Subject: Six-string electric lap steel guitar

Hello,

We run group music courses and hire out instruments. We need a six-string electric lap steel guitar, played face up on the lap or on a table with a steel bar. We expect to take 3,000 a year.

Students swap between these and the instruments we already own, so the open string length must be 571.5 mm, within 1 mm. Our string set also stays: ball ends 4 mm across and 3 mm wide, gauges 0.91, 0.76, 0.61, 0.56, 0.46 and 0.38 mm, up to 125 N in each. The string tops must lie level within 0.2 mm, with at least 7 mm clear beneath the strings along the playing surface. Finger picks need at least 9 mm between string centres over the pickup. Please mark the note positions over two octaves.

It has to fit our cases, 920 x 220 x 70 mm inside, and weigh no more than 3.3 kg. It must lie flat on a table with nothing touching but its back.

Young players tune it themselves, so no key may need more than 0.15 N m, and the pitch must stay where it is set. Keys get knocked in storage; allow for 70 N at the tip of one. Players also lean the picking hand over the string anchorage, with up to 150 N, and that must not disturb the strings.

It plugs into ordinary guitar amplifiers with a 6.35 mm mono plug and must need no battery. We want volume and tone controls. The pickup's height must adjust by at least 1.5 mm with the strings on, and each string's loudness must be adjustable separately. Touching the strings must not cause hum.

Use is indoors, with sweaty hands.

Regards,
Course equipment manager

The designer's answer:

**What the strings ask for**

Six strings at 125 N make 750 N of steady pull. The strings never touch the board, so there are no frets to set and the neck need not be slim for a gripping hand. What matters is a straight, stiff line from nut to saddle, with the strings well above the face. I put their tops 12.1 mm above the face. With a 3 mm board, the thickest string clears it by 12.1 - 3 - 0.9 = 8.2 mm.

**One slab instead of a jointed neck**

A separate neck would save some wood but add a joint under permanent load. One slab, 40 mm thick, needs neither joint nor truss rod. Taking the neck as 70 mm wide, with the strings 32 mm above its middle, the bow is about 24 N m x (571 mm)² / (8EI) = 0.3 mm at 10 GPa.

The body holds about 3.5 litres of wood. Hard maple at 0.7 kg per litre, with some 0.9 kg of fittings, comes to about 3.35 kg, over the limit. Mahogany brings the whole instrument to about 3.0 kg.

The head is cut away from behind to 15 mm. The keys then turn 8.5 mm above the table. Its weak section is at the first two post holes: 750 N x 16 mm / (46 x 15² / 6 mm³) is 7 MPa, plus 1 MPa of direct load. Mahogany with its grain along the strings carries several times that: it breaks at about 75 MPa in bending.

Six tuners in one row at 30.5 mm pitch would add 91 mm to the length and miss the 920 mm case. Three a side gives 835 mm overall.

A router cuts the body from both faces, so the pockets have round corners. The holes in the edge are drilled in a jig. Red paint seals the wood.

**Anchoring 750 N at the bridge**

Strings hooked to a plate on the face would pull 12 mm above it: 9 N m trying to lift the plate's rear edge. Instead they come up through the body from six brass ferrules pressed into the back. The pull then presses the bridge down, and three 4 mm wood screws share the 750 N forward load.

The plate is 3 mm stainless steel. On it stands a brass saddle, a 10 mm rod with a flat. Each groove is as deep as its string needs, so the tops come level. The nut does the same at the other end. It is melamine, glued in a groove, and compression-moulded so that its foot carries no gate mark.

String pitch grows from 7.4 mm at the nut to 10.3 mm at the saddle, which gives 10.1 mm over the pickup.

**A place to lean**

A chromed steel cover bridges the saddle and the string holes. It is 3 mm thick and 40 mm long, with 96 mm between its legs. As a simple beam it sees 150 x 96 / 4 / 60 = 60 MPa, well under the low end of mild steel's yield, 140 MPa.

A hand on one edge leaves perhaps half the width to carry it: 120 MPa. In 2 mm steel that would be 276 MPa, and the cover would stay bent. At 3 mm it bends about 0.3 mm under such a hand, and it starts 6.9 mm above the strings.

**Keys that a child can turn and a string cannot**

The thickest string, on a 4.6 mm post, makes 125 N x 2.76 mm = 0.34 N m. A plain friction peg needs at least that, over twice the limit. So each post has a worm and an 18-tooth wheel.

The tooth load is 344 N mm / 4.52 mm = 76 N. With friction at 0.15, the worm needs about 56 N mm and its thrust washer 23 N mm; the worm's bearings add about 10 N mm. The post's bearings, with some 250 N on them, raise all this by a third, to roughly 0.12 N m. The lead angle is 4.8 degrees, low enough for friction to stop the string driving the worm back.

The 70 N knock, 20 mm out from the key's hub, puts 1,400 N mm / 4.3 mm³ = 326 MPa into the worm's 3.5 mm end. That calls for cold-drawn steel rather than brass. The wheel is phosphor bronze, which runs well against steel.

At 18,000 sets a year, the housings and buttons are zinc die castings. Posts, bushings and collars are turned in free-cutting brass.

**Sound without a battery**

A magnetic pickup needs no supply. Two alnico bars magnetise six steel pole screws inside a coil of 8,000 turns. At 132 mm a turn and 7 ohms a metre, that is 7.4 kilohms. Each pole screw can rise 1.5 mm to balance its string.

The bobbin is moulded in glass-filled PBT, because its eyelets are soldered in place and ABS would soften. A drawn brass cover screens the coil without diverting the magnets' field, as steel would. It is nickel-plated, because chrome takes no solder and would have to come off at both tacks. Nickel dulls sooner in sweat.

Height screws beside the strings would need room on the face, so I put them in the back. Two springs push the pickup up, with 16 N each at the top and 23 N at the bottom. After 2 mm of drop the baseplate lands on the pocket floor. The player has to turn the guitar over to set it, but the strings stay on.

**Board, controls and socket**

The board is white ABS, engraved on a router with 28 lines and 12 position marks, then held by tape and six screws. The controls hang from a 2 mm aluminium plate, so they are wired to each other on the bench and dropped in as one unit. The socket sits in the treble edge, away from the player. An earth wire trapped under the bridge plate earths the strings.

Laser cutting suits the flat metal pieces at 3,000 a year, as it needs no dies. The potentiometers, jack, capacitor, magnets, springs' wire, strings, washers and screws are bought in.

**Building it**

1. Paint the body; press in bushings and ferrules.
2. Build the tuners and screw them on from behind.
3. Glue the nut and fit the board.
4. Wind the coil, clamp the bobbin and magnets to the baseplate, tack on the cover, run in the pole screws and pot the pickup in wax.
5. Drop in the springs and pickup, run in the height screws from the back, then fit the frame.
6. Wire the controls and jack, and screw their plates down.
7. Fit the saddle to its plate and the plate to the body.
8. String, tune, adjust and fit the bridge cover.

**Check against the brief**

- String length: met, 571.8 mm from the nut's drafted face to the saddle; the nut's 0.2 mm of play each way stays inside 1 mm.
- Level tops: zero difference by design; to be measured on first parts.
- Clearance under the strings: met, 8.2 mm at the thickest against 7 mm.
- Spacing over the pickup: met, 10.1 mm; 9 mm is asked.
- String set: met; the balls, 5 mm across their corners, enter the 5.2 mm ferrules. The wood's slow creep under 750 N is to be tested.
- Two octaves: met, 28 lines where 24 are needed.
- Case: met, 835 x 197 x 62 mm in 920 x 220 x 70 mm.
- Mass: 3.5 litres x 0.6 kg + 0.9 kg = 3.0 kg, under the 3.3 kg limit only if the wood stays below 0.68 kg per litre; the blanks must be bought to that and weighed.
- Flat on a table: met; keys clear it by 8.5 mm, and the ferrules are sunk 0.5 mm.
- Key torque: met by calculation when well greased, about 0.12 N m against 0.15. Friction of 0.2 would take it over, so it is to be tested with worn grease, and needs a larger wheel if it fails.
- Holding pitch: self-locking by its angle; to be tested.
- Knock on a key: the worm holds by calculation, 326 MPa against roughly 400 MPa yield; the tuner's two small screws in the wood are to be tested.
- Leaning hand: met by calculation, 120 MPa with all the load on one edge, against a yield of at least 140 MPa. The cover is to be tested with the load there.
- Pickup height: met, 2 mm of travel for the 1.5 mm required. Separate string levels: met, each pole screw rises 1.5 mm.
- Plug, controls, no battery: met, with a 6.35 mm mono socket, volume and tone, and a passive pickup.
- Hum and sweat: to be tested.

Two weak spots remain. The coil's inductance is estimated at 4.7 H, which is high and will darken the tone; if the first pickup sounds dull, the coil must lose turns. And the pickup cover is soldered with the bobbin and a rubber grommet already inside, so the two tacks must be short; soldering trials must fix their time and heat before release.

design.py (build123d, millimetres) builds the pieces and their assembly, and ends with product, the parts list, where each made piece names the folder of its shop programs. Part 1 of 2:

FILE: design.py
"""Six-string electric lap steel guitar. x runs from the nut toward the head, +y is the bass side."""
import math

from build123d import *


# Strings, bass to treble
SCALE = 571.5
GAUGES = (0.91, 0.76, 0.61, 0.56, 0.46, 0.38)  # C6 set
NUT_PITCH, SADDLE_PITCH, POLE_PITCH = 7.4, 10.3, 10
ROW = (2.5, 1.5, 0.5, -0.5, -1.5, -2.5)
TENSION = 125  # newtons in the tightest strings; the wound ones carry about 100
PROUD = 0.1  # string tops over the saddle

# Body; an outline is a list of corners (x, y, radius)
TOP, LEDGE_Z, HEAD_Z, EDGE_R = 40, 30, 25, 4  # heights of face, ledge and back of the head
SIDE_Y = -101


def between(a, b, x, radius):
    """A corner at x on the line from corner a to corner b."""
    return x, a[1] + (b[1] - a[1]) * (x - a[0]) / (b[0] - a[0]), radius


TAIL, WING, NECK, STEP = (-676, 91.5, 28), (-174, 68, 35), (-24, 42, 40), (-461, 65, 12)
WING_ROOT = between(NECK, STEP, -143, 30)
COMMON = [TAIL, (-647.5, 3, 150), (-646.5, SIDE_Y, 30), (-406, SIDE_Y, 40), (-355, -75, 70), (-303, -69.5, 45),
          (-256, -35.5, 60), (0, -29, 150), (183, -41, 15), (134, 37.8, 22), (0, 29, 30), NECK]
OUTLINE = COMMON + [WING_ROOT, WING]
DECK = COMMON + [STEP, between(TAIL, WING, -496, 30)]
LEDGE_ROUND = [(-700, -120, 0), (200, -120, 0), (200, 70, 0), (-130, 56, 20), between(WING, WING_ROOT, -154, 6), WING,
               between(TAIL, WING, -482, 6), (-520, 104, 0), (-700, 104, 0)]  # the ledge's rounding runs out at both ends
SCOOP = [(-60, -5, 0), (200, -5, 0), (200, HEAD_Z, 0), (8, HEAD_Z, 50), (-22, 0, 25), (-60, 0, 0)]  # (x, z)

# Screws: diameter, length, clearance hole, pilot hole, pilot depth
BOARD_SCREW, PLATE_SCREW, BRIDGE_SCREW = (2, 10, 2.2, 1.4, 9), (2.5, 12, 2.8, 1.8, 12), (4, 20, 4.4, 2.8, 19)
PAN_SCREW, FRAME_SCREW_L = (2.2, 13, 2.8, 1.6, 11.5), 16
SADDLE_SCREW = 3, 8, 3.4, 6.72  # ISO 10642 M3: the last is the head
GRIP = 0.1  # interference of a seat in wood; its knurl stands some 0.3 more across and is drawn plain

# Fretboard and nut
FRETS = [-SCALE * (1 - 2 ** (-n / 12)) for n in range(30)]
NUT_W, BOARD_END_W = 46, 63
BOARD_T, ENGRAVE = 3, 0.7
MARK_R = 0.6  # the position marks keep the cutter's radius
BOARD = [(0, NUT_W / 2, 0), (FRETS[-1], BOARD_END_W / 2, 0), (FRETS[-1], -BOARD_END_W / 2, 0), (0, -NUT_W / 2, 0)]
FIELD = {n: (FRETS[n - 1] + FRETS[n]) / 2 for n in range(1, 30)}
DOTS, BARS = {3: 12.5, 15: 7.5, 27: 3}, {12: (10, 33), 24: (2.5, 38)}  # position marks by field: sizes
POLYGONS = {5: (3, 8.5, 180), 7: (4, 8.5, 45), 9: (4, 7, 0), 17: (3, 4.5, 180), 19: (4, 4.2, 45), 21: (4, 4, 0),
            29: (3, 2.2, 180)}  # sides, corner radius, turn
BOARD_HOLES = [(FIELD[n], s * (between(*BOARD[:2], FIELD[n], 0)[1] - 6)) for n in (1, 12, 24) for s in (1, -1)]
NUT_T, NUT_R, NUT_SUNK, NUT_PLAY, SLOT_PLAY = 4.5, 1.5, 3, 0.4, 0.1  # groove and slots
NUT_LIP = 0.5  # the nut's crown over the string tops

# Bridge
BRIDGE_T, BRIDGE_W, BRIDGE_R, BRIDGE_X0, BRIDGE_X1 = 3, 92, 3, -26, 8.5  # from the saddle
SADDLE_D, SADDLE_H, SADDLE_L, GROOVE_R = 10, 9, 64, 0.5
SADDLE_HOLES, SADDLE_TAP, SADDLE_DRILL = [(0, 20.6), (0, -20.6)], 5.8, 6.6
BRIDGE_HOLES = [(0, 39), (0, -39), (-19, 0)]
STRING_HOLE_D, STRING_MOUTH, STRING_HOLES = 3, 4.6, [(-10.5, k * SADDLE_PITCH) for k in ROW]
FERRULE_SEAT, FERRULE_L, FERRULE_SUNK, FERRULE_BORE, FERRULE_EYE = 7.5, 9, 0.5, 5.2, 2
FUNNEL_Z, FUNNEL_ANGLE = 7.4, 118  # apex of the cone that leads a new string to the eye
FUNNEL_SLOPE = 1 / math.tan(math.radians(FUNNEL_ANGLE / 2))
BALL_D, BALL_W = 4, 3
BALL_Z = FERRULE_SUNK + FUNNEL_Z - FUNNEL_SLOPE * BALL_W / 2 - BALL_D / 2
CROWN_Z = TOP + BRIDGE_T + SADDLE_H
STRING_Z = CROWN_Z + PROUD
EARTH_D, EARTH_AT, EARTH_WAY, EARTH_L = 3, (3.5 - SCALE, -12, TOP + 2), (1, 0, -1), 28  # slanted hole for the earth wire

# Bridge cover
COVER_X, COVER_L, COVER_W, COVER_R = -578, 40, 102, 2
COVER_H, COVER_T = 22, 3  # the picking hand leans on it
FOOT = [(-COVER_L / 2, 0, 0), (COVER_L / 2, 0, 0), (COVER_L / 2, 55, 1.5), (4, 61, 60), (-COVER_L / 2, 64, 7)]
COVER_HOLES = [(-7, 57.5), (-7, -57.5)]

# Pickup; z from the top of its baseplate
PICKUP_X, PICKUP_Z = -535, 32.5
FRAME_W, FRAME_L, FRAME_R, FRAME_H, FRAME_WALL, FRAME_HOLES = 38, 89, 5, 5, 1.5, [(0, 40.5), (0, -40.5)]
CAP_W, CAP_L, CAP_R, CAP_T, CAP_EDGE, CAP_HOLE, CAP_PLAY = 28, 68, 4.5, 0.5, 2, 5, 0.75
POLES, WEBS = [(0, k * POLE_PITCH) for k in ROW], [(0, k * POLE_PITCH) for k in range(-2, 3)]
POLE_D, POLE_THREAD, POLE_PILOT, POLE_L, POLE_Z, POLE_RISE, POLE_HOLE = 3, 0.5, 2.5, 16, 14.7, 1.5, 3.4
BASE_T, SEAM, RIM_Z = 2, 0.1, -1.5  # the baseplate stands a little out of the cover's mouth, which leaves a step for solder
BASE_W, BASE_L, BASE_R = CAP_W - 2 * (CAP_T + SEAM), CAP_L - 2 * (CAP_T + SEAM), CAP_R - CAP_T - SEAM
MAGNET, CLAMP_HOLES, SPIGOTS = (6, 56, 3), WEBS[::4], WEBS[1::2]
BOBBIN_H, FLANGE_T, CORE_W, COIL_BUILD, FLANGE_W, SOLE_W, FLANGE_L = 11.5, 1.2, 6, 4.3, 17, 25, 65
CORE_L, COIL_Z, COIL_H = 5 * POLE_PITCH + CORE_W, MAGNET[2] + FLANGE_T, BOBBIN_H - 2 * FLANGE_T
CAP_H = MAGNET[2] + BOBBIN_H + CAP_T
SPACER_D, SPIGOT_HOLE, BOBBIN_PILOT, MAGNET_PLAY, LIP, LIP_PITCH = 4, 4.1, 1.7, 0.3, (6, 2), 46  # a lip's length and height
EYELETS, EYELET_D, EYELET_RIM, EYELET_T = [(10.2, 10), (10.2, 4)], 2, 3.2, 0.3  # live and earth
COIL_WIRE, WIRE_D, CABLE_D, CLIP_BITE, CLIP_T, CLIP_W = 0.056, 1.2, 2.5, 0.2, 0.4, 5
LEAD_HOLE, LEAD_D, GROMMET_D, GROMMET_T = (10.5, 15), 3, 4.8, 1
CLIP_Y = WEBS[3][1]  # the cable crosses midway between two pole screws, clear of their tips
CLIP_Z = -CLIP_T - (CABLE_D - CLIP_BITE) / 2  # the cable's axis under the baseplate
HEIGHT_HOLES, HEIGHT_SCREW, HEIGHT_PITCH = [(0, 30), (0, -30)], (2.5, 25, 2.8), 0.45  # M2.5, turned from the back
HEIGHT_SEAT, HEIGHT_SEAT_Z, PICKUP_DROP = 6.5, 8.5, 2
POCKET_PLAY, WELL_L, WELL_Z = 1, 47, 18  # the well takes screw heads and cable
POCKET_Z = PICKUP_Z - BASE_T - PICKUP_DROP  # the pickup lands here before its springs close or its screws reach the bobbin
SPRING_D, SPRING_WIRE, SPRING_COILS, SPRING_FREE, SPRING_L, SPRING_SEAT = 5.6, 0.8, 10, 21, 16, 6
SPRING_Z = PICKUP_Z - BASE_T - SPRING_L

# Controls
CONTROL_Y, CONTROL_T, POTS = -66, 2, [(-536, -66), (-461, -66)]
CONTROL = [(-612, -77, 10.5), (-594, -77, 2), (-588, -86, 5), (-446, -86, 5), (-440, -77, 2), (-421.5, -77, 10.5),
           (-421.5, -55, 10.5), (-440, -55, 2), (-448, -45, 5), (-464, -45, 2), (-471, -35, 6), (-515.3, -35, 1),
           (-515.3, -45.2, 5.5), (-555, -45.2, 4), (-557.5, -55.5, 2), (-574, -61.6, 60), (-598.6, -64.7, 7.5),
           (-598.6, -55, 1), (-612, -55, 10.5)]  # notched round the frame and the cover's foot
CONTROL_HOLES = [(-606, CONTROL_Y), (-584.5, -81.5), (-516.5, -81.5), (-451, -81.5), (-427.5, CONTROL_Y),
                 (-451, -50.5), (-499.5, -40.5)]
STRIPES, STRIPE_DEEP = [CONTROL_Y + 10 * k for k in (-1, 0, 1, 2)], 0.4
KNOB_D, KNOB_R = 20, 1
KNOB_H, KNOB_LIFT, KNOB_RECESS, KNOB_RECESS_H, KNOB_BORE_H, SET_Z, SET_D = 15, 1, 16.5, 4, 12, 7.5, 4
PANEL_THREAD, PANEL_PITCH, PANEL_HOLE, BUSH_L, SHAFT_D, WASHER_T = 9.525, 0.794, 9.7, 6.35, 6, 0.5  # 3/8-32
POT_D, POT_H, SHAFT_L, LUG_X, LUG_Z, LUG_PITCH, POT_TURN = 24, 11, 15, 17, -3, 7.5, 300
POT_Z = TOP - WASHER_T
LEG_PITCH, LEG_L = 7.5, 3  # the capacitor's leads
CAVITY_Z, CAVITIES = 12, [(-539.5, 33, 26, 7), (-498, 70, 21, 7), (POTS[1][0], 27, 27, 13)]  # x, length, width, radius
JACK_X, JACK_PLATE_L, JACK_HOLES = -546, 42, [(16.5, 0), (-16.5, 0)]
JACK_Z, JACK_PLATE_W, JACK_PLATE_T, PASSAGE_D, PASSAGE = 20, 27, 2, 6, (-545, 22)
JACK_D, JACK_REACH, JACK_LUG_L, JACK_BORE = 19.05, 10, 10, 22.5  # open-frame jack: 3/4 inch wafers, for a 7/8 inch hole

# Tuners; z from the back of the head, y outward from the post
POSTS = [(47 + 30.5 * k, 19 + 1.5 * k) for k in range(3)]  # the second string passes clear of the first post's turns
TUNERS = [(x, y, 1) for x, y in POSTS] + [(x, -y, -1) for x, y in POSTS[::-1]]  # in the order of the strings
POST_BORE, POST_D, POST_TOP, WAIST_D, WAIST, EYE_D, EYE_Z = 6, 5.92, 26, 4.6, (17.5, 24), 1.6, 21.5
BUSHING_D, BUSHING_H, BUSHING_SEAT, BUSHING_L = 14, 1.8, 9, 8
BUTTON = [(4.2, 19, 4), (12, 27, 5), (4.2, 35, 5), (-4.2, 35, 5), (-12, 27, 5), (-4.2, 19, 4)]
BUTTON_T, HUB_D, HUB_Y = 5.5, 6.4, 15
MODULE, TEETH, WORM_PITCH_D, BACKLASH, PRESSURE = 0.5, 18, 6, 0.05, 20
HELIX = -math.degrees(math.asin(MODULE / WORM_PITCH_D))  # left hand: a key turned anticlockwise raises the pitch
LEAD = math.pi * MODULE / math.cos(math.radians(HELIX))
WORM_D, WORM_ROOT = WORM_PITCH_D + 2 * MODULE, WORM_PITCH_D - 2.5 * MODULE
WORM_TIP = LEAD / 2 + BACKLASH - 2.5 * MODULE * math.tan(math.radians(PRESSURE))  # width of the groove's floor
WORM_X, WORM_Z, WHEEL_T, SQUARE, SQUARE_R = 7.55, -6.5, 4, 4, 1
WHEEL_D, WHEEL_Z = TEETH * LEAD / math.pi + 2 * MODULE, WORM_Z + WHEEL_T / 2
POST_END, FOOT_D, FOOT_T, SHIM_T, PLAY, END_PLAY = WHEEL_Z - WHEEL_T + 0.2, 8, 1.5, 0.5, 0.05, 0.3
POST_THREAD, POST_PITCH, POST_TAP, POST_DRILL, WHEEL_SCREW_L = 2, 0.4, 4.8, 6, 4  # M2 wheel screw
HOUSING = [(-12, -8.8, 3), (17.5, -8.8, 3), (17.5, 10.6, 3), (-0.5, 10.6, 3), (-12, 8, 3)]
HOUSING_T, BOSS_D, LUG_W, LUG_H, LUGS = 2, 8.4, 11.8, 12.2, [(-8.2, -5.5), (5, 10)]
HOUSING_HOLES, THRUST_Y, CORED_D = [(-8.5, 3.5), (14.5, -2.8)], -5.8, 6.4
COLLAR_D, COLLAR_PITCH, COLLAR_Y, COLLAR_SEAT, COLLAR_END = 8, 0.5, 5, 9.6, 13  # its head seats on the housing
COLLAR_AF, RELIEF_D, RELIEF_W = 10, 7.2, 1.1
COLLAR_CORE = COLLAR_D - COLLAR_PITCH
JOURNAL, STEM, KNURL, KNURL_L, KNURL_GRIP = 3.5, 4, 3.5, 8, 0.03  # reamed bores that the worm runs or is pressed in
SHOULDER_D, SHOULDER_L, WORM_PLAY = 4.7, 0.8, 0.2  # plain shoulders, clear of the thread, take the thrust
WORM_ENDS = THRUST_Y + SHIM_T, COLLAR_Y - WORM_PLAY  # the string drives the worm inward, onto the thrust washer

UP, DOWN = (Align.CENTER, Align.CENTER, Align.MIN), (Align.CENTER, Align.CENTER, Align.MAX)


def outline(corners):
    """A face from corners (x, y, radius)."""
    with BuildSketch() as sketch:
        Polygon(*[c[:2] for c in corners], align=None)
        for x, y, radius in corners:
            if radius:
                fillet(sketch.vertices().sort_by_distance((x, y, 0))[0], radius)
    return sketch.face()


def turned(corners):
    """A solid of revolution about z from corners (r, z) or (r, z, radius)."""
    with BuildPart() as part:
        with BuildSketch(Plane.XZ):
            add(outline([(*c, 0)[:3] for c in corners]))
        revolve(axis=Axis.Z)
    return part.part


def shifted(points, x, y=0):
    return [(px + x, py + y) for px, py in points]


def top_edges(part):
    return part.faces().sort_by(Axis.Z)[-1].outer_wire().edges()


# ---------------------------------------------------------------- body

PICKUP_POCKETS = [(PICKUP_X, 0, CAP_W + 2 * POCKET_PLAY, length, CAP_R + POCKET_PLAY, floor)
                  for length, floor in ((CAP_L + 2 * POCKET_PLAY, POCKET_Z), (WELL_L, WELL_Z))]
NUT_GROOVE = NUT_T / 2, 0, NUT_T + NUT_PLAY, NUT_W + NUT_PLAY, NUT_R + NUT_PLAY / 2, TOP - NUT_SUNK
CONTROL_POCKETS = [(x, CONTROL_Y, *size, CAVITY_Z) for x, *size in CAVITIES]
FACE_HOLES = [  # places, diameter, z of the mouth, depth
    (BOARD_HOLES, BOARD_SCREW[3], TOP, BOARD_SCREW[4]),
    (shifted(COVER_HOLES, COVER_X) + shifted(FRAME_HOLES, PICKUP_X), PAN_SCREW[3], TOP, PAN_SCREW[4]),
    (CONTROL_HOLES, PLATE_SCREW[3], TOP, PLATE_SCREW[4]),
    (shifted(BRIDGE_HOLES, -SCALE), BRIDGE_SCREW[3], TOP, BRIDGE_SCREW[4]),
    (shifted(STRING_HOLES, -SCALE), STRING_HOLE_D, TOP, TOP / 2 + 1),
    (shifted(HEIGHT_HOLES, PICKUP_X), SPRING_SEAT, POCKET_Z, POCKET_Z - SPRING_Z),
    ([t[:2] for t in TUNERS], BUSHING_SEAT, TOP, TOP - HEAD_Z + 1)]
BACK_HOLES = [
    ([(x + u, y + side * v) for x, y, side in TUNERS for u, v in HOUSING_HOLES], PAN_SCREW[3], HEAD_Z, PAN_SCREW[4]),
    (shifted(STRING_HOLES, -SCALE), STRING_HOLE_D, 0, TOP / 2),
    (shifted(STRING_HOLES, -SCALE), FERRULE_SEAT, 0, FERRULE_SUNK + FERRULE_L),
    (shifted(HEIGHT_HOLES, PICKUP_X), HEIGHT_SEAT, 0, HEIGHT_SEAT_Z),
    (shifted(HEIGHT_HOLES, PICKUP_X), HEIGHT_SCREW[2], HEIGHT_SEAT_Z, SPRING_Z - HEIGHT_SEAT_Z + 1)]
SIDE_HOLES = [  # mouth, way, diameter, depth
    ((JACK_X, SIDE_Y, JACK_Z), (0, 1, 0), JACK_BORE, 26),
    ((PASSAGE[0], CONTROL_Y + CAVITIES[0][2] / 2, PASSAGE[1]), (0, 1, 0), PASSAGE_D, 32),
    *[((JACK_X + u, SIDE_Y, JACK_Z), (0, 1, 0), *PAN_SCREW[3:]) for u, _ in JACK_HOLES],
    (EARTH_AT, EARTH_WAY, EARTH_D, EARTH_L)]


def make_body():
    with BuildPart() as ledge:
        extrude(outline(LEDGE_ROUND), LEDGE_Z)
        fillet(top_edges(ledge), EDGE_R)
    with BuildPart() as body:
        extrude(outline(OUTLINE), LEDGE_Z)
        extrude(Plane.XZ * outline(SCOOP), -SIDE_Y, both=True, mode=Mode.SUBTRACT)
        back = body.faces().filter_by(lambda f: f.normal_at().Z < -0.1)
        fillet([e for e in back.edges() if abs(e.tangent_at(0.5).Y) < 0.9999 or e.center().X < SCOOP[0][0]], EDGE_R)
        add(ledge.part, mode=Mode.INTERSECT)
        extrude(outline(DECK).moved(Location((0, 0, LEDGE_Z))), TOP - LEDGE_Z)
        fillet(top_edges(body), EDGE_R)
        for x, y, length, width, radius, floor in (*PICKUP_POCKETS, NUT_GROOVE, *CONTROL_POCKETS):
            with BuildSketch(Plane((x, y, floor))):
                RectangleRounded(length, width, radius)
            extrude(amount=TOP, mode=Mode.SUBTRACT)
        for holes, align in ((FACE_HOLES, DOWN), (BACK_HOLES, UP)):
            for places, d, z, depth in holes:
                with Locations(*[(x, y, z) for x, y in places]):
                    Cylinder(d / 2, depth, align=align, mode=Mode.SUBTRACT)
        for mouth, way, d, depth in SIDE_HOLES:
            with Locations(Plane(mouth, z_dir=way)):
                add(turned([(0, 0), (d / 2, 0), (d / 2, depth), (0, depth + 0.3 * d)]), mode=Mode.SUBTRACT)
    return body.part


def position_marks():
    with BuildSketch() as marks:
        for n, (sides, radius, turn) in POLYGONS.items():
            with Locations((FIELD[n] + (radius / 6 if sides == 3 else 0), 0)):
                RegularPolygon(radius, sides, rotation=turn)
        fillet(marks.vertices(), MARK_R)
        for n, d in DOTS.items():
            with Locations((FIELD[n], 0)):
                Circle(d / 2)
        for n, (width, length) in BARS.items():
            with Locations((FIELD[n], 0)):
                SlotOverall(length, width, rotation=90)
    return marks.sketch


def make_fretboard():
    with BuildPart() as board:
        extrude(outline(BOARD), BOARD_T)
        with BuildSketch(Plane.XZ):  # vee-cut fret lines
            with Locations(*[(x, BOARD_T) for x in FRETS[1:-1]]):
                RegularPolygon(ENGRAVE, 4)
        extrude(amount=BOARD_END_W, both=True, mode=Mode.SUBTRACT)
        with BuildSketch(Plane.XY.offset(BOARD_T)):
            add(position_marks())
        extrude(amount=-ENGRAVE, mode=Mode.SUBTRACT)
        with Locations(*[(x, y, BOARD_T) for x, y in BOARD_HOLES]):
            CounterSinkHole(BOARD_SCREW[2] / 2, BOARD_SCREW[0], counter_sink_angle=90)
    return board.part


def landing(i):
    """Where string i meets its post."""
    x, y, side = TUNERS[i]
    return Vector(x, y - side * (WAIST_D + GAUGES[i]) / 2, HEAD_Z + WAIST[0] + 2)


def in_nut(i, x):
    """The axis of string i in its slot. All tops are level at the front edge, where the string takes a third of its
    turn toward the post; the slot curves through the rest, so that the side pull is spread along its wall."""
    start = Vector(0, ROW[i] * NUT_PITCH, STRING_Z - GAUGES[i] / 2)
    way = (landing(i) - start) / landing(i).X
    return start + Vector(x, 0, 0) + Vector(0, way.Y, way.Z) * x * (1 + x / NUT_T) / 3


def make_nut():
    """Synthetic bone, solid."""
    foot = Vector(0, 0, TOP - NUT_SUNK)
    with BuildPart() as nut:
        with BuildSketch(Plane((NUT_T / 2, 0, 0))):
            RectangleRounded(NUT_T, NUT_W, NUT_R)
        extrude(amount=STRING_Z + NUT_LIP - foot.Z, taper=1)
        fillet(top_edges(nut), 0.4)
        for i, d in enumerate(GAUGES):
            with BuildSketch(*[Plane(in_nut(i, x) - foot, x_dir=(0, 0, 1), z_dir=(1, 0, 0)) for x in (0, NUT_T / 2, NUT_T)]):
                with Locations((-d / 2, 0)):
                    SlotOverall(4, d + SLOT_PLAY, align=(Align.MIN, Align.CENTER))
            loft(mode=Mode.SUBTRACT)
    return nut.part


# ---------------------------------------------------------------- bridge

def make_bridge_plate():
    with BuildPart() as plate:
        with BuildSketch(Plane(((BRIDGE_X0 + BRIDGE_X1) / 2, 0, 0))):
            RectangleRounded(BRIDGE_X1 - BRIDGE_X0, BRIDGE_W, BRIDGE_R)
        extrude(amount=BRIDGE_T)
        with Locations(Plane.XY.offset(BRIDGE_T)):
            with Locations(*BRIDGE_HOLES):
                CounterSinkHole(BRIDGE_SCREW[2] / 2, BRIDGE_SCREW[0], counter_sink_angle=90)
            with Locations(*STRING_HOLES):
                CounterSinkHole(STRING_HOLE_D / 2, STRING_MOUTH / 2, counter_sink_angle=90)
        with Locations(*[Location((x, y, 0), (180, 0, 0)) for x, y in SADDLE_HOLES]):
            CounterSinkHole(SADDLE_SCREW[2] / 2, SADDLE_SCREW[3] / 2, counter_sink_angle=90)
    return plate.part

def make_saddle():
    """Its origin lies on the rod's axis."""
    flat = SADDLE_D / 2 - SADDLE_H
    with BuildPart() as saddle:
        Cylinder(SADDLE_D / 2, SADDLE_L, rotation=(90, 0, 0))
        chamfer(saddle.edges().filter_by(GeomType.CIRCLE), 0.5)
        with BuildSketch():  # each groove as deep as brings its string's top level
            with Locations(*[(SADDLE_D / 2 + PROUD - d, k * SADDLE_PITCH) for k, d in zip(ROW, GAUGES)]):
                SlotOverall(3, 2 * GROOVE_R, align=(Align.MIN, Align.CENTER))
        revolve(axis=Axis.Y, mode=Mode.SUBTRACT)
        split(bisect_by=Plane.XY.offset(flat))
        with Locations(*[(x, y, flat) for x, y in SADDLE_HOLES]):
            Cylinder(1.5, SADDLE_TAP, align=UP, mode=Mode.SUBTRACT)  # M3
            Cylinder(1.25, SADDLE_DRILL, align=UP, mode=Mode.SUBTRACT)
    return saddle.part

def make_ferrule():
    bore = FERRULE_BORE / 2
    with BuildPart() as ferrule:
        Cylinder((FERRULE_SEAT + GRIP) / 2, FERRULE_L, align=UP)  # knurled
        chamfer(top_edges(ferrule), 0.4)
        add(turned([(0, 0), (bore, 0), (bore, FUNNEL_Z - FUNNEL_SLOPE * bore), (0, FUNNEL_Z)]), mode=Mode.SUBTRACT)
        Hole(FERRULE_EYE / 2)
    return ferrule.part


def make_bridge_cover():
    leg = COVER_W / 2 - COVER_T / 2
    with BuildPart() as cover:
        with BuildSketch(Plane.YZ):
            with BuildLine():
                FilletPolyline((-70, COVER_T / 2), (-leg, COVER_T / 2), (-leg, COVER_H - COVER_T / 2), (leg, COVER_H - COVER_T / 2),
                               (leg, COVER_T / 2), (70, COVER_T / 2), radius=COVER_R + COVER_T / 2)
            trace(line_width=COVER_T)
        extrude(amount=COVER_L, both=True)
        with BuildSketch():
            add(outline(FOOT))
            mirror(about=Plane.XZ)
        extrude(amount=COVER_H, mode=Mode.INTERSECT)
        with Locations(*COVER_HOLES):
            Hole(PAN_SCREW[2] / 2)
    return cover.part


# ---------------------------------------------------------------- pickup

def make_pickup_frame():
    """Screwed to the face, where it hides the pocket; the pickup rises and sinks in its window."""
    under = FRAME_H - FRAME_WALL
    with BuildPart() as frame:
        with BuildSketch():
            RectangleRounded(FRAME_W, FRAME_L, FRAME_R)
        extrude(amount=FRAME_H, taper=0.6)
        fillet(top_edges(frame), 1.2)
        with BuildSketch():
            RectangleRounded(FRAME_W - 2 * FRAME_WALL, FRAME_L - 2 * FRAME_WALL, FRAME_R - FRAME_WALL)
        extrude(amount=under, taper=0.6, mode=Mode.SUBTRACT)
        fillet(frame.faces().filter_by(Plane.XY).sort_by(Axis.Z)[1].edges(), 0.5)
        with BuildSketch(Plane.XY.offset(under)):
            RectangleRounded(CAP_W + 2 * CAP_PLAY, CAP_L + 2 * CAP_PLAY, CAP_R + CAP_PLAY)
        extrude(amount=FRAME_WALL, taper=1, mode=Mode.SUBTRACT)
        with Locations(*FRAME_HOLES):  # bosses stand on the wood
            Cone(2.9, 3, under, align=UP)
            Cone(PAN_SCREW[2] / 2 + 0.05, PAN_SCREW[2] / 2, FRAME_H, align=UP, mode=Mode.SUBTRACT)
    return frame.part


def cap_form(inset, below=0):
    """The pickup cover's outside, less inset all round, and carried on below its rim."""
    with BuildPart() as form:
        with BuildSketch(Plane.XY.offset(RIM_Z - below)):
            RectangleRounded(CAP_W - 2 * inset, CAP_L - 2 * inset, CAP_R - inset)
        extrude(amount=CAP_H - inset - RIM_Z + below)
        fillet(top_edges(form), CAP_EDGE - inset)
    return form.part


def make_pickup_cover():
    """It lies on the bobbin. A tack of solder in the middle of each long side holds it to the baseplate and earths it;
    the closed pickup is then potted in wax."""
    with BuildPart() as cover:
        add(cap_form(0))
        add(cap_form(CAP_T), mode=Mode.SUBTRACT)
        with Locations(*POLES):
            Hole(CAP_HOLE / 2)
    return cover.part


BASE_HOLES = [(POLES, POLE_HOLE), (SPIGOTS, SPIGOT_HOLE), (CLAMP_HOLES, PAN_SCREW[2]), ([LEAD_HOLE], LEAD_D)]


def make_baseplate():
    with BuildPart() as plate:
        with BuildSketch():
            RectangleRounded(BASE_W, BASE_L, BASE_R)
            for places, d in (*BASE_HOLES, (HEIGHT_HOLES, HEIGHT_SCREW[0])):  # the last are tapped
                with Locations(*places):
                    Circle(d / 2, mode=Mode.SUBTRACT)
        extrude(amount=-BASE_T)
    return plate.part


def winding_room(side):
    """One half of the room between the bobbin's flanges; it opens outward with 0.6 degrees of draft."""
    reach = 2 * SOLE_W
    flare = reach * math.tan(math.radians(0.6))
    with BuildPart() as room:
        with BuildSketch(Plane.XZ):
            Polygon(*[(0, 0), (side * reach, -flare), (side * reach, COIL_H + flare), (0, COIL_H)][::side], align=None)
        extrude(amount=FLANGE_L / 2 + 1, both=True)
        with BuildSketch():
            SlotOverall(CORE_L, CORE_W, rotation=90)
        extrude(amount=BOBBIN_H, both=True, mode=Mode.SUBTRACT)
    return room.part


def make_bobbin():
    """One moulding; z = 0 lies under the coil. The wider, lower flange carries the eyelets and seats the magnets."""
    sole, top = Plane.XY.offset(-FLANGE_T), Plane.XY.offset(COIL_H + FLANGE_T)
    with BuildPart() as bobbin:
        with BuildSketch(sole):
            RectangleRounded(SOLE_W, FLANGE_L, BASE_R)
            with Locations(*EYELETS):
                Circle(EYELET_D / 2, mode=Mode.SUBTRACT)
        extrude(amount=FLANGE_T)
        with BuildSketch():
            SlotOverall(FLANGE_L, FLANGE_W, rotation=90)
        extrude(amount=COIL_H + FLANGE_T)
        for side in (1, -1):
            add(winding_room(side), mode=Mode.SUBTRACT)
        # spacers keep the magnets off the pole screws, and two go on into the baseplate; lips keep the magnets in
        for places, height in ((WEBS[::2], MAGNET[2] - MAGNET_PLAY), (SPIGOTS, MAGNET[2] + BASE_T - MAGNET_PLAY)):
            with BuildSketch(sole), Locations(*places):
                Circle(SPACER_D / 2)
            extrude(amount=-height, taper=0.6)
        with BuildSketch(sole), GridLocations(SPACER_D + 2 * (MAGNET[0] + MAGNET_PLAY) + FLANGE_T, LIP_PITCH, 2, 2):
            Rectangle(FLANGE_T, LIP[0])
        extrude(amount=-LIP[1], taper=1)
        with BuildSketch(top):  # the screws form their own threads, which grip them
            with Locations(*POLES):
                Circle(POLE_PILOT / 2)
            with Locations(*WEBS):
                Circle(BOBBIN_PILOT / 2)
        extrude(amount=-CAP_H - BASE_T, taper=-0.55, mode=Mode.SUBTRACT)
    return bobbin.part


def make_coil():
    """Wound on the bobbin, soldered to the two eyelets and wrapped in tape; turns and tape are drawn as one ring"""
    with BuildPart() as coil:
        with BuildSketch():
            SlotOverall(CORE_L + 2 * COIL_BUILD, CORE_W + 2 * COIL_BUILD, rotation=90)
            SlotOverall(CORE_L, CORE_W, rotation=90, mode=Mode.SUBTRACT)
        extrude(amount=COIL_H)
    return coil.part


def make_eyelet():
    """As rolled over on the bobbin's flange."""
    bore, neck, rim, under = EYELET_D / 2 - EYELET_T, EYELET_D / 2, EYELET_RIM / 2, -FLANGE_T
    return turned([(bore, 0.2), (rim, 0.2), (rim, -0.1), (neck, -0.1), (neck, under), (rim, under), (rim, under - EYELET_T), (bore, under - EYELET_T)])


def make_lead_clip():
    """Lies under a bobbin screw, and bites on the screened lead."""
    bore, arm = (CABLE_D - CLIP_BITE) / 2, CLAMP_HOLES[1][1] - CLIP_Y
    with BuildPart() as clip:
        with BuildSketch():
            Circle(CLIP_W / 2)
            Rectangle(CLIP_W, arm, align=(Align.CENTER, Align.MAX))
            Circle(PAN_SCREW[2] / 2, mode=Mode.SUBTRACT)
        extrude(amount=-2 * CLIP_T)
        with Locations(Plane((0, -arm, CLIP_Z), z_dir=(1, 0, 0))):
            Cylinder(bore + CLIP_T, CLIP_W)
            Hole(bore)
    return clip.part


def make_magnet():
    """Magnetised across its width; both magnets face the pole screws with the same pole."""
    with BuildPart() as magnet:
        Box(*MAGNET, align=UP)
    return magnet.part


def make_grommet():
    bore, neck, rim = WIRE_D / 2, LEAD_D / 2, GROMMET_D / 2
    return turned([(bore, GROMMET_T), (rim, GROMMET_T, 0.5), (rim, 0), (neck, 0), (neck, -BASE_T), (rim, -BASE_T),
                   (rim, -BASE_T - GROMMET_T, 0.5), (bore, -BASE_T - GROMMET_T)])


def make_spring():
    return make_ring(SPRING_D - 2 * SPRING_WIRE, SPRING_D, SPRING_L)


# ---------------------------------------------------------------- controls

def make_control_plate():
    with BuildPart() as plate:
        extrude(outline(CONTROL), CONTROL_T)
        with BuildSketch(Plane.YZ):
            with Locations(*[(y, CONTROL_T) for y in STRIPES]):
                RegularPolygon(STRIPE_DEEP, 4)
        extrude(amount=CONTROL[0][0], mode=Mode.SUBTRACT)
        with Locations(*POTS):
            Hole(PANEL_HOLE / 2, depth=CONTROL_T)
        with Locations(*[(x, y, CONTROL_T) for x, y in CONTROL_HOLES]):
            CounterSinkHole(PLATE_SCREW[2] / 2, PLATE_SCREW[0], counter_sink_angle=90)
    return plate.part


def make_knob():
    with BuildPart() as knob:
        Cylinder(KNOB_D / 2, KNOB_H, align=UP)  # the side is knurled
        fillet(top_edges(knob), KNOB_R)
        Cylinder(KNOB_RECESS / 2, KNOB_RECESS_H, align=UP, mode=Mode.SUBTRACT)
        Cylinder(SHAFT_D / 2, KNOB_BORE_H, align=UP, mode=Mode.SUBTRACT)  # 6 mm potentiometer shaft
        with Locations(Plane((0, 0, SET_Z), z_dir=(0, -1, 0))):
            Cylinder(SET_D / 2, KNOB_D, align=UP, mode=Mode.SUBTRACT)
    return knob.part


def make_jack_plate():
    with BuildPart() as plate:
        with BuildSketch():
            SlotOverall(JACK_PLATE_L, JACK_PLATE_W)
            Circle(PANEL_HOLE / 2, mode=Mode.SUBTRACT)  # 3/8-32 jack bushing
            with Locations(*JACK_HOLES):
                Circle(PAN_SCREW[2] / 2, mode=Mode.SUBTRACT)
        extrude(amount=JACK_PLATE_T)
    return plate.part


def make_pot():
    with BuildPart() as pot:
        Cylinder(POT_D / 2, POT_H, align=DOWN)
        Cylinder(PANEL_THREAD / 2, BUSH_L, align=UP)
        Cylinder(SHAFT_D / 2, BUSH_L, align=UP, mode=Mode.SUBTRACT)
        with Locations(*[(LUG_X - 3.5, k * LUG_PITCH, LUG_Z) for k in (-1, 0, 1)]):
            Box(10, 3.5, 0.5, align=UP)
    return pot.part


def make_pot_shaft():
    with BuildPart() as shaft:
        Cylinder((SHAFT_D - PLAY) / 2, SHAFT_L, align=UP)
    return shaft.part


def make_capacitor():
    """The lead at the origin is soldered to the tone pot's case; the other is wired to the wiper."""
    with BuildPart() as capacitor:
        with Locations((LEG_PITCH / 2, 0, -LEG_L)):
            Box(10, 4, 8, align=DOWN)
        with Locations((0, 0), (LEG_PITCH, 0)):
            Cylinder(0.3, LEG_L, align=DOWN)
        Box(LEG_L + 1, 0.6, 0.6, align=(Align.MAX, Align.CENTER, Align.MAX))
    return capacitor.part


def make_jack():
    """Open-frame socket for a 6.35 mm mono plug: tip spring on +x, tip lug on +y, sleeve lug on -x."""
    r, inner = JACK_REACH, JACK_REACH - 0.5
    with BuildPart() as jack:
        Cylinder(JACK_D / 2, 4, align=DOWN)
        Cylinder(PANEL_THREAD / 2, BUSH_L, align=UP)
        Hole(3.2)
        with BuildSketch(Plane.XZ):
            Polygon((8, -3.5), (8, -4), (inner, -4), (inner, -12), (2.4, -18), (5, -22), (5.4, -21.7), (3.1, -18.1), (r, -12.2), (r, -3.5), align=None)
        extrude(amount=2, both=True)
        with Locations((0, 0, -3.5)), PolarLocations(r, 2, 90, 180):
            Box(2, 3, 0.5, align=(Align.MAX, Align.CENTER, Align.MAX))
            Box(0.5, 3, JACK_LUG_L - 3.5, align=(Align.MAX, Align.CENTER, Align.MAX))
    return jack.part


def make_panel_nut():
    with BuildPart() as nut:
        with BuildSketch():
            RegularPolygon(6.35, 6, major_radius=False)
            Circle(PANEL_THREAD / 2, mode=Mode.SUBTRACT)
        extrude(amount=2.4)
    return nut.part


# ---------------------------------------------------------------- tuners

def lug_core(side):
    """The die's slide, which cores the outer lug with 2 degrees of draft."""
    with BuildPart() as core:
        with Locations(Plane((WORM_X, side * (LUGS[1][0] - 0.5), WORM_Z), z_dir=(0, side, 0))):
            Cone(CORED_D / 2, CORED_D / 2 + 40 * math.tan(math.radians(2)), 40, align=UP)
    return core.part


def housing_casting(side):
    """The housing as it leaves the die; side is 1 for the bass side and -1 for the treble."""
    with BuildPart() as casting:
        extrude(outline(HOUSING), -HOUSING_T, taper=3)
        base = Plane((0, 0, -HOUSING_T), x_dir=(1, 0, 0), z_dir=(0, 0, -1))
        for y0, y1 in LUGS:
            with BuildSketch(base), Locations((WORM_X, -(y0 + y1) / 2)):
                Rectangle(LUG_W, y1 - y0)
            extrude(amount=LUG_H - HOUSING_T, taper=1.5)
            fillet(casting.edges(Select.LAST).filter_by(Axis.Y).group_by(Axis.Z)[0], 5.3)
        with Locations(base):
            Cone(BOSS_D / 2 + 0.1, BOSS_D / 2, -WHEEL_Z - END_PLAY - HOUSING_T, align=UP)
        underside = casting.faces().filter_by(Plane.XY).sort_by(Axis.Z)[-2]
        fillet([edge for root in underside.inner_wires() for edge in root.edges()], 0.4)
        with Locations(*HOUSING_HOLES):
            Cone(PAN_SCREW[2] / 2 + 0.08, PAN_SCREW[2] / 2, HOUSING_T, align=DOWN, mode=Mode.SUBTRACT)
        add(lug_core(1), mode=Mode.SUBTRACT)
    return casting.part if side > 0 else mirror(casting.part, Plane.XZ)


def make_housing(side):
    with BuildPart() as housing:
        add(housing_casting(side))
        split(bisect_by=Plane((0, side * COLLAR_SEAT, 0), z_dir=(0, side, 0)), keep=Keep.BOTTOM)  # faced for the collar's head
        Hole(POST_BORE / 2)
        for d, y0, y1 in ((JOURNAL, LUGS[0][0], 0), (COLLAR_CORE, THRUST_Y, 0), (COLLAR_D, *LUGS[1])):
            with Locations(Plane((WORM_X, side * y0, WORM_Z), z_dir=(0, side, 0))):
                Cylinder(d / 2, y1 - y0, align=UP, mode=Mode.SUBTRACT)
    return housing.part


def worm_profile():
    """Along z, which points outward; z = 0 lies at the wheel. The outer end is knurled."""
    journal, stem, knurl, tip = (JOURNAL - PLAY) / 2, (STEM - PLAY) / 2, (KNURL + KNURL_GRIP) / 2, WORM_D / 2
    (inner, outer), start, end, shoulder = WORM_ENDS, LUGS[0][0], HUB_Y + KNURL_L, SHOULDER_D / 2
    z0, z1 = inner + SHOULDER_L, outer - SHOULDER_L
    return [(0, end), (knurl - 0.3, end), (knurl, end - 0.3), (knurl, HUB_Y), (stem, HUB_Y - 0.5), (stem, outer), (shoulder, outer),
            (shoulder, z1), (tip - 0.5, z1), (tip, z1 - 0.5), (tip, z0 + 0.5), (tip - 0.5, z0), (shoulder, z0), (shoulder, inner),
            (journal, inner), (journal, start), (0, start)]


def make_worm():
    root, tip = WORM_ROOT / 2, WORM_D / 2
    flank = (tip + 0.1 - root) * math.tan(math.radians(PRESSURE))
    with BuildPart() as groove:
        with BuildLine():
            Helix(LEAD, LEAD, root, lefthand=True)
        with BuildSketch(Plane.XZ):
            Polygon((root, -WORM_TIP / 2), (tip + 0.1, -WORM_TIP / 2 - flank), (tip + 0.1, WORM_TIP / 2 + flank), (root, WORM_TIP / 2), align=None)
        sweep(is_frenet=True)
    with BuildPart() as worm:
        add(turned(worm_profile()))
        for turn in range(-4, 3):
            with Locations((0, 0, (turn + 0.5) * LEAD)):
                add(groove.part, mode=Mode.SUBTRACT)
    return worm.part


def make_wheel():
    pitch_r = WHEEL_D / 2 - MODULE
    base_r, root_r = pitch_r * math.cos(math.radians(PRESSURE)), pitch_r - 1.25 * MODULE
    twist = math.degrees(WHEEL_T * math.tan(math.radians(HELIX)) / pitch_r)

    def involute(r):
        angle = math.acos(min(base_r / r, 1))
        return math.tan(angle) - angle

    def flank(r, side):
        half = (LEAD / 2 - BACKLASH) / (2 * pitch_r) + involute(pitch_r) - involute(r)
        return r * math.cos(half), side * r * math.sin(half)

    with BuildSketch() as tooth:
        with BuildLine():
            for side in (1, -1):
                ThreePointArc(*[flank(r, side) for r in (base_r, pitch_r + 0.1, WHEEL_D / 2)])
            ThreePointArc(flank(WHEEL_D / 2, 1), (WHEEL_D / 2, 0), flank(WHEEL_D / 2, -1))
            Polyline(flank(base_r, 1), (0, 0), flank(base_r, -1))
        make_face()
    with BuildSketch() as section:
        Circle(root_r)
        with PolarLocations(0, TEETH, -twist / 2):
            add(tooth.sketch)
    with BuildPart() as wheel:
        with Locations((0, 0, -WHEEL_T / 2)):
            add(Solid.extrude_linear_with_rotation(section.face(), (0, 0, 0), (0, 0, WHEEL_T), twist))
        with BuildSketch():
            RectangleRounded(SQUARE, SQUARE, SQUARE_R)
        extrude(amount=WHEEL_T, both=True, mode=Mode.SUBTRACT)
    return wheel.part


def post_profile():
    r, foot = POST_D / 2, SHIM_T
    return [(0, POST_END), (r, POST_END), (r, foot), (FOOT_D / 2, foot), (FOOT_D / 2, foot + FOOT_T), (r, foot + FOOT_T), (r, WAIST[0]),
            (WAIST_D / 2, WAIST[0] + 1.8, 2), (WAIST_D / 2, WAIST[1] - 1.8, 2), (r, WAIST[1]), (r, POST_TOP, 1), (0, POST_TOP)]


def make_post():
    with BuildPart() as post:
        add(turned(post_profile()))
        with BuildSketch(Plane.XY.offset(POST_END)):
            Circle(POST_D)
            RectangleRounded(SQUARE - PLAY, SQUARE - PLAY, SQUARE_R, mode=Mode.SUBTRACT)
        extrude(amount=WHEEL_Z - POST_END, mode=Mode.SUBTRACT)
        with Locations((0, 0, POST_END)):
            Cylinder(POST_THREAD / 2, POST_TAP, align=UP, mode=Mode.SUBTRACT)
            Cylinder((POST_THREAD - POST_PITCH) / 2, POST_DRILL, align=UP, mode=Mode.SUBTRACT)
        with Locations(Plane((0, 0, EYE_Z), z_dir=(0, 1, 0))):
            Hole(EYE_D / 2)
    return post.part


def bushing_profile():
    bore, seat = POST_BORE / 2, (BUSHING_SEAT + GRIP) / 2  # the seat is knurled
    return [(bore, -BUSHING_L), (seat - 0.4, -BUSHING_L), (seat, 0.8 - BUSHING_L), (seat, 0), (BUSHING_D / 2, 0),
            (BUSHING_D / 2, 0.6), (seat + 0.6, BUSHING_H, 3), (bore, BUSHING_H)]


def make_bushing():
    return turned(bushing_profile())

def make_collar():
    """The worm's outer bearing; a spanner draws its head tight on the housing, which leaves the worm its end play."""
    r = COLLAR_D / 2
    with BuildPart() as collar:
        add(turned([(0, COLLAR_Y), (r - 0.4, COLLAR_Y), (r, COLLAR_Y + 0.4), (r, COLLAR_SEAT - RELIEF_W), (RELIEF_D / 2, COLLAR_SEAT - RELIEF_W),
                    (RELIEF_D / 2, COLLAR_SEAT), (0, COLLAR_SEAT)]))
        with BuildSketch(Plane.XY.offset(COLLAR_SEAT)):
            RegularPolygon(COLLAR_AF / 2, 6, major_radius=False)
        extrude(amount=COLLAR_END - COLLAR_SEAT)
        Hole(STEM / 2)
    return collar.part


def button_casting():
    with BuildPart() as button:
        extrude(outline(BUTTON), BUTTON_T / 2)
        draft(button.faces().sort_by(Axis.Z)[1:-1], Plane.XY, 4)
        fillet(top_edges(button), 1.2)
        mirror(about=Plane.XY)
        add(turned([(0, HUB_Y), (HUB_D / 2, HUB_Y, 0.4), (HUB_D / 2, HUB_Y + 3.5), (2, HUB_Y + 6), (0, HUB_Y + 6)]), rotation=(-90, 0, 0))
    return button.part


def make_button():
    with BuildPart() as button:
        add(button_casting())
        with Locations(Plane((0, HUB_Y, 0), z_dir=(0, 1, 0))):
            Cylinder(KNURL / 2, KNURL_L, align=UP, mode=Mode.SUBTRACT)  # the worm's stem is pressed home to its floor
    return button.part

# ---------------------------------------------------------------- standard parts

def make_ring(bore, outside, height):
    with BuildPart() as ring:
        Cylinder(outside / 2, height, align=UP)
        Hole(bore / 2)
    return ring.part


def make_screw(d, length, head_d, head_h=0, pointed=False, slotted=False):
    """A pan head screw, or a countersunk one if the head has no height."""
    r, head = d / 2, head_d / 2
    tip = [(0.1 * r, -length), (r, d - length)] if pointed else [(r - 0.3, -length), (r, 0.3 - length)]
    crown = [(r, 0), (head, 0), (head, head_h, 0.55 * head_h)] if head_h else [(r, r - head), (head, 0)]
    with BuildPart() as screw:
        add(turned([(0, -length), *tip, *crown, (0, head_h)]))
        with Locations((0, 0, head_h)):
            for turn in (0,) if slotted else (0, 90):
                Box(head_d if slotted else d, 0.25 * d, 0.3 * d, rotation=(0, 0, turn), align=DOWN, mode=Mode.SUBTRACT)
    return screw.part


def make_set_screw():
    with BuildPart() as screw:
        add(turned([(0, -6), (1.5, -6), (SET_D / 2, -5.5), (SET_D / 2, 0), (0, 0)]))
        with BuildSketch():
            RegularPolygon(1, 6, major_radius=False)
        extrude(amount=-2.3, mode=Mode.SUBTRACT)
    return screw.part


def make_ball_end():
    r, w = BALL_D / 2, BALL_W / 2
    return turned([(1, -w), (r, -w), (r, -0.7), (r - 0.6, 0), (r, 0.7), (r, w), (1, w)])


# ---------------------------------------------------------------- strings and wiring

def run(points, ease=0.8):
    """A taut cable through (body, point) pairs: straight from one to the next, bent over ease at each corner."""
    through = []
    for i, ((body, a), (next_body, b)) in enumerate(zip(points, points[1:])):
        way = (Vector(b) - Vector(a)).normalized()
        through.append([body, Vector(a) + way * (ease if i else 0), way])
        through.append([next_body, Vector(b) - way * (ease if i < len(points) - 2 else 0), way])
    return through


def string(i):
    """From its ball end to the eye of its post."""
    d, k, (x, y, side) = GAUGES[i], ROW[i], TUNERS[i]
    z, wrap, axis_z = STRING_Z - d / 2, (WAIST_D + d) / 2, CROWN_Z - SADDLE_D / 2
    hole_x, saddle_y, post_z = STRING_HOLES[i][0] - SCALE, k * SADDLE_PITCH, landing(i).Z
    slope = math.radians(48)
    rise = math.cos(slope), 0, math.sin(slope)
    along = Vector(SCALE, k * (NUT_PITCH - SADDLE_PITCH), 0).normalized()
    behind = in_nut(i, NUT_T)
    onward = (landing(i) - behind).normalized()
    through = [((hole_x, saddle_y, BALL_Z + 1.2), (0, 0, 1)), ((hole_x + 0.9, saddle_y, TOP + 1.5), (0, 0, 1)),
               ((hole_x + 1.7, saddle_y, TOP + BRIDGE_T + 0.8), rise),
               ((-SCALE - (z - axis_z) * rise[2], saddle_y, axis_z + (z - axis_z) * rise[0]), rise),
               ((-SCALE, saddle_y, z), along), ((0, k * NUT_PITCH, z), along), (behind, onward), (landing(i), onward)]
    for quarter in range(1, 8):  # two turns up the post
        a = side * (quarter - 1) * math.pi / 2
        through.append(((x + wrap * math.cos(a), y + wrap * math.sin(a), post_z + quarter / 4), (-side * math.sin(a), side * math.cos(a), 0.06)))
    eye = [((x, y - side * (wrap - 0.6), HEAD_Z + EYE_Z), (0, side, 0)), ((x, y + side * (wrap + 0.5), HEAD_Z + EYE_Z), (0, side, 0))]
    return {"d": d, "finish": "steel", "through": [["slab", *p] for p in through] + [[f"post {i + 1}", *p] for p in eye]}


def wiring():
    """Soldered at their ends. The pickup's screened lead is gripped by its clip, and its braid is soldered to the baseplate,
    so that no pull reaches the eyelets or the coil's fine wire. Each wire to the pickup, bridge or jack is cut 60 longer,
    so that the plates lift out, and the bridge's wire has 25 bared, which the bridge plate clamps; all are drawn taut"""
    (vx, vy), (tx, _) = POTS
    lug = [(vx + LUG_X, vy + k * LUG_PITCH, POT_Z + LUG_Z) for k in (-1, 0, 1)]  # earth end, wiper, live end
    case, low, leg = POT_Z - POT_H, PASSAGE[1], tx - LUG_X + LEG_PITCH
    fixed = lambda *points: [("slab", p) for p in points]
    moving = lambda *points: [("pickup", (PICKUP_X + x, y, PICKUP_Z + z)) for x, y, z in points]
    passage = lambda dx: [(PASSAGE[0] + dx, -18, low), (PASSAGE[0] + dx, vy + 8, low)]
    under = lambda p: (p[0], p[1], low + 2)
    earth = [Vector(EARTH_AT) + Vector(EARTH_WAY).normalized() * along for along in (2.9, EARTH_L - 2)]
    (live, cold), clip_z, lug_y = EYELETS, CLIP_Z - BASE_T, SIDE_Y + WASHER_T + JACK_LUG_L
    lead = moving((CLIP_W / 2 + 1, CLIP_Y, clip_z), (PASSAGE[0] + 1 - PICKUP_X, CLIP_Y, clip_z)) + fixed((PASSAGE[0] + 1, 0, low), *passage(1))
    wires = [
        ("white", moving((*live, COIL_Z - 0.6), (*live, 1.8), (*LEAD_HOLE, 1.8), (*LEAD_HOLE, clip_z - 1.5), (LEAD_HOLE[0] - 3, CLIP_Y, clip_z - 1.5)) + lead
         + fixed(under(lug[2]), lug[2])),  # live eyelet to volume, as the core of the screened lead
        ("black", moving((*cold, COIL_Z - 0.6), (*cold, 0))),  # earth eyelet to baseplate
        ("black", fixed(*earth, *passage(-1.5), (vx - 8, vy + 2, low), (vx - 8, vy + 2, case))),  # bridge to case
        ("black", fixed(lug[0], under(lug[0]), under((vx + 8, vy - 6)), (vx + 8, vy - 6, case))),  # volume's earth end to case
        ("white", fixed(lug[1], (lug[1][0], vy, JACK_Z), (JACK_X + 4, vy - 8, JACK_Z + 6), (JACK_X, lug_y + 6, JACK_Z + 6), (JACK_X, lug_y, JACK_Z + JACK_REACH - 0.5))),  # wiper to tip
        ("black", fixed((JACK_X - JACK_REACH + 0.5, lug_y, JACK_Z), (JACK_X - 6, lug_y + 6, JACK_Z), (JACK_X - 6, vy - 4, JACK_Z), under((vx - 6, vy - 4)), (vx - 6, vy - 4, case))),  # sleeve to case
        ("white", fixed(lug[2], (vx + 25, vy + LUG_PITCH, TOP - 8), (tx - 25, vy + LUG_PITCH, TOP - 8), (tx - LUG_X, vy + LUG_PITCH, POT_Z + LUG_Z))),  # live to tone
        ("white", fixed((tx - LUG_X, vy, POT_Z + LUG_Z), (tx - LUG_X, vy, case))),  # tone's wiper to capacitor
        ("black", fixed((leg, vy - 0.3, case - 1.5), (leg, vy - 4, case - 1.5), (vx + 4, vy - 4, case - 1.5), (vx + 4, vy - 4, case)))]  # capacitor and tone's case to volume's case
    braid = moving((CLIP_W / 2 + 3, CLIP_Y, -BASE_T)) + lead + fixed((vx - 4, vy + 4, low), (vx - 4, vy + 4, case))  # baseplate to case
    tails = [moving((CORE_W / 2 + COIL_BUILD, y, COIL_Z + 0.5), (x - EYELET_D / 2, y, COIL_Z + 0.2)) for x, y in EYELETS]  # the coil's ends
    return [*[{"d": WIRE_D, "finish": f"{colour} plastic", "through": run(points)} for colour, points in wires],
            {"d": CABLE_D, "finish": "tinned copper", "through": run(braid)},
            *[{"d": COIL_WIRE, "finish": "copper", "through": run(points)} for points in tails]]


if __name__ == "__main__":
    tuners = [Location((x, y, HEAD_Z)) for x, y, _ in TUNERS]
    keys = [Location((x + WORM_X, y, HEAD_Z + WORM_Z), (-90 * side, 0, 0)) for x, y, side in TUNERS]
    pickup, bridge = Location((PICKUP_X, 0, PICKUP_Z)), Location((-SCALE, 0, TOP))
    pots = [Location((x, y, POT_Z), (0, 0, turn)) for (x, y), turn in zip(POTS, (0, 180))]
    knobs = [Location((x, y, TOP + CONTROL_T + KNOB_LIFT)) for x, y in POTS]
    socket, flip = Location((JACK_X, SIDE_Y, JACK_Z), (90, 0, 0)), Rot(180, 0, 0)
    jack = socket * Pos(0, 0, -WASHER_T)
    panels = [pot * Pos(0, 0, WASHER_T + CONTROL_T) for pot in pots] + [socket * Pos(0, 0, JACK_PLATE_T)]

    bass_housing, treble_housing, worm, wheel, post = make_housing(1), make_housing(-1), make_worm(), make_wheel(), make_post()
    collar, button, bushing, ferrule, knob = make_collar(), make_button(), make_bushing(), make_ferrule(), make_knob()
    eyelet, magnet, spring, pot, pot_shaft = make_eyelet(), make_magnet(), make_spring(), make_pot(), make_pot_shaft()
    thrust_washer, nylon_washer = make_ring(JOURNAL, WORM_D, SHIM_T), make_ring(POST_BORE, FOOT_D, SHIM_T)
    panel_washer, panel_nut = make_ring(PANEL_HOLE, 15, WASHER_T), make_panel_nut()
    lock_washer = make_ring(PANEL_HOLE, 12.7, WASHER_T)  # its teeth bite through the plate's finish and earth it; drawn flat
    height_washer, ball_end, set_screw = make_ring(2.7, 6, WASHER_T), make_ball_end(), make_set_screw()
    board_screw, plate_screw, bridge_screw = [make_screw(d, length, 2 * d, pointed=True) for d, length, *_ in (BOARD_SCREW, PLATE_SCREW, BRIDGE_SCREW)]
    pan_screw, frame_screw = [make_screw(PAN_SCREW[0], length, 4.2, 1.8, pointed=True) for length in (PAN_SCREW[1], FRAME_SCREW_L)]
    saddle_screw, height_screw = make_screw(*SADDLE_SCREW[:2], SADDLE_SCREW[3]), make_screw(*HEIGHT_SCREW[:2], 5, 2.1)
    wheel_screw, pole_screw = make_screw(POST_THREAD, WHEEL_SCREW_L, 6, 1.2, slotted=True), make_screw(POLE_D, POLE_L, 4.5, 2, slotted=True)

    assembly = Compound(children=[
        Location() * make_body(),  # Body-1
        Pos(0, 0, TOP) * make_fretboard(),  # Fretboard-1
        *[Pos(x, y, TOP + BOARD_T) * board_screw for x, y in BOARD_HOLES],  # Board screw
        Pos(0, 0, TOP - NUT_SUNK) * make_nut(),  # String nut-1
        bridge * make_bridge_plate(),  # Bridge plate-1
        Pos(-SCALE, 0, CROWN_Z - SADDLE_D / 2) * make_saddle(),  # Saddle-1
        *[bridge * Pos(x, y) * flip * saddle_screw for x, y in SADDLE_HOLES],  # Saddle screw
        *[bridge * Pos(x, y, BRIDGE_T) * bridge_screw for x, y in BRIDGE_HOLES],  # Bridge screw
        *[Pos(x - SCALE, y, FERRULE_SUNK) * ferrule for x, y in STRING_HOLES],  # Ferrule
        *[Location((x - SCALE, y, BALL_Z), (90, 0, 0)) * ball_end for x, y in STRING_HOLES],  # Ball end
        Pos(COVER_X, 0, TOP) * make_bridge_cover(),  # Bridge cover-1
        *[Pos(COVER_X + x, y, TOP + COVER_T) * pan_screw for x, y in COVER_HOLES],  # Cover screw
        pickup * make_baseplate(),  # Baseplate-1
        pickup * Pos(*LEAD_HOLE) * make_grommet(),  # Grommet-1
        *[pickup * Pos(s * (SPACER_D + MAGNET[0]) / 2, 0) * magnet for s in (1, -1)],  # Magnet
        pickup * Pos(0, 0, COIL_Z) * make_bobbin(),  # Bobbin-1
        *[pickup * Pos(x, y, COIL_Z) * eyelet for x, y in EYELETS],  # Eyelet
        pickup * Pos(0, 0, COIL_Z) * make_coil(),  # Coil-1
        pickup * Pos(*CLAMP_HOLES[1], -BASE_T) * make_lead_clip(),  # Lead clip-1
        *[pickup * Pos(x, y, -BASE_T - clip) * flip * pan_screw for (x, y), clip in zip(CLAMP_HOLES, (0, 2 * CLIP_T))],  # Bobbin screw
        pickup * make_pickup_cover(),  # Pickup cover-1
        *[pickup * Pos(x, y, POLE_Z) * pole_screw for x, y in POLES],  # Pole screw
        Pos(PICKUP_X, 0, TOP) * make_pickup_frame(),  # Pickup frame-1

        *[Pos(PICKUP_X + x, y, TOP + FRAME_H) * frame_screw for x, y in FRAME_HOLES],  # Frame screw
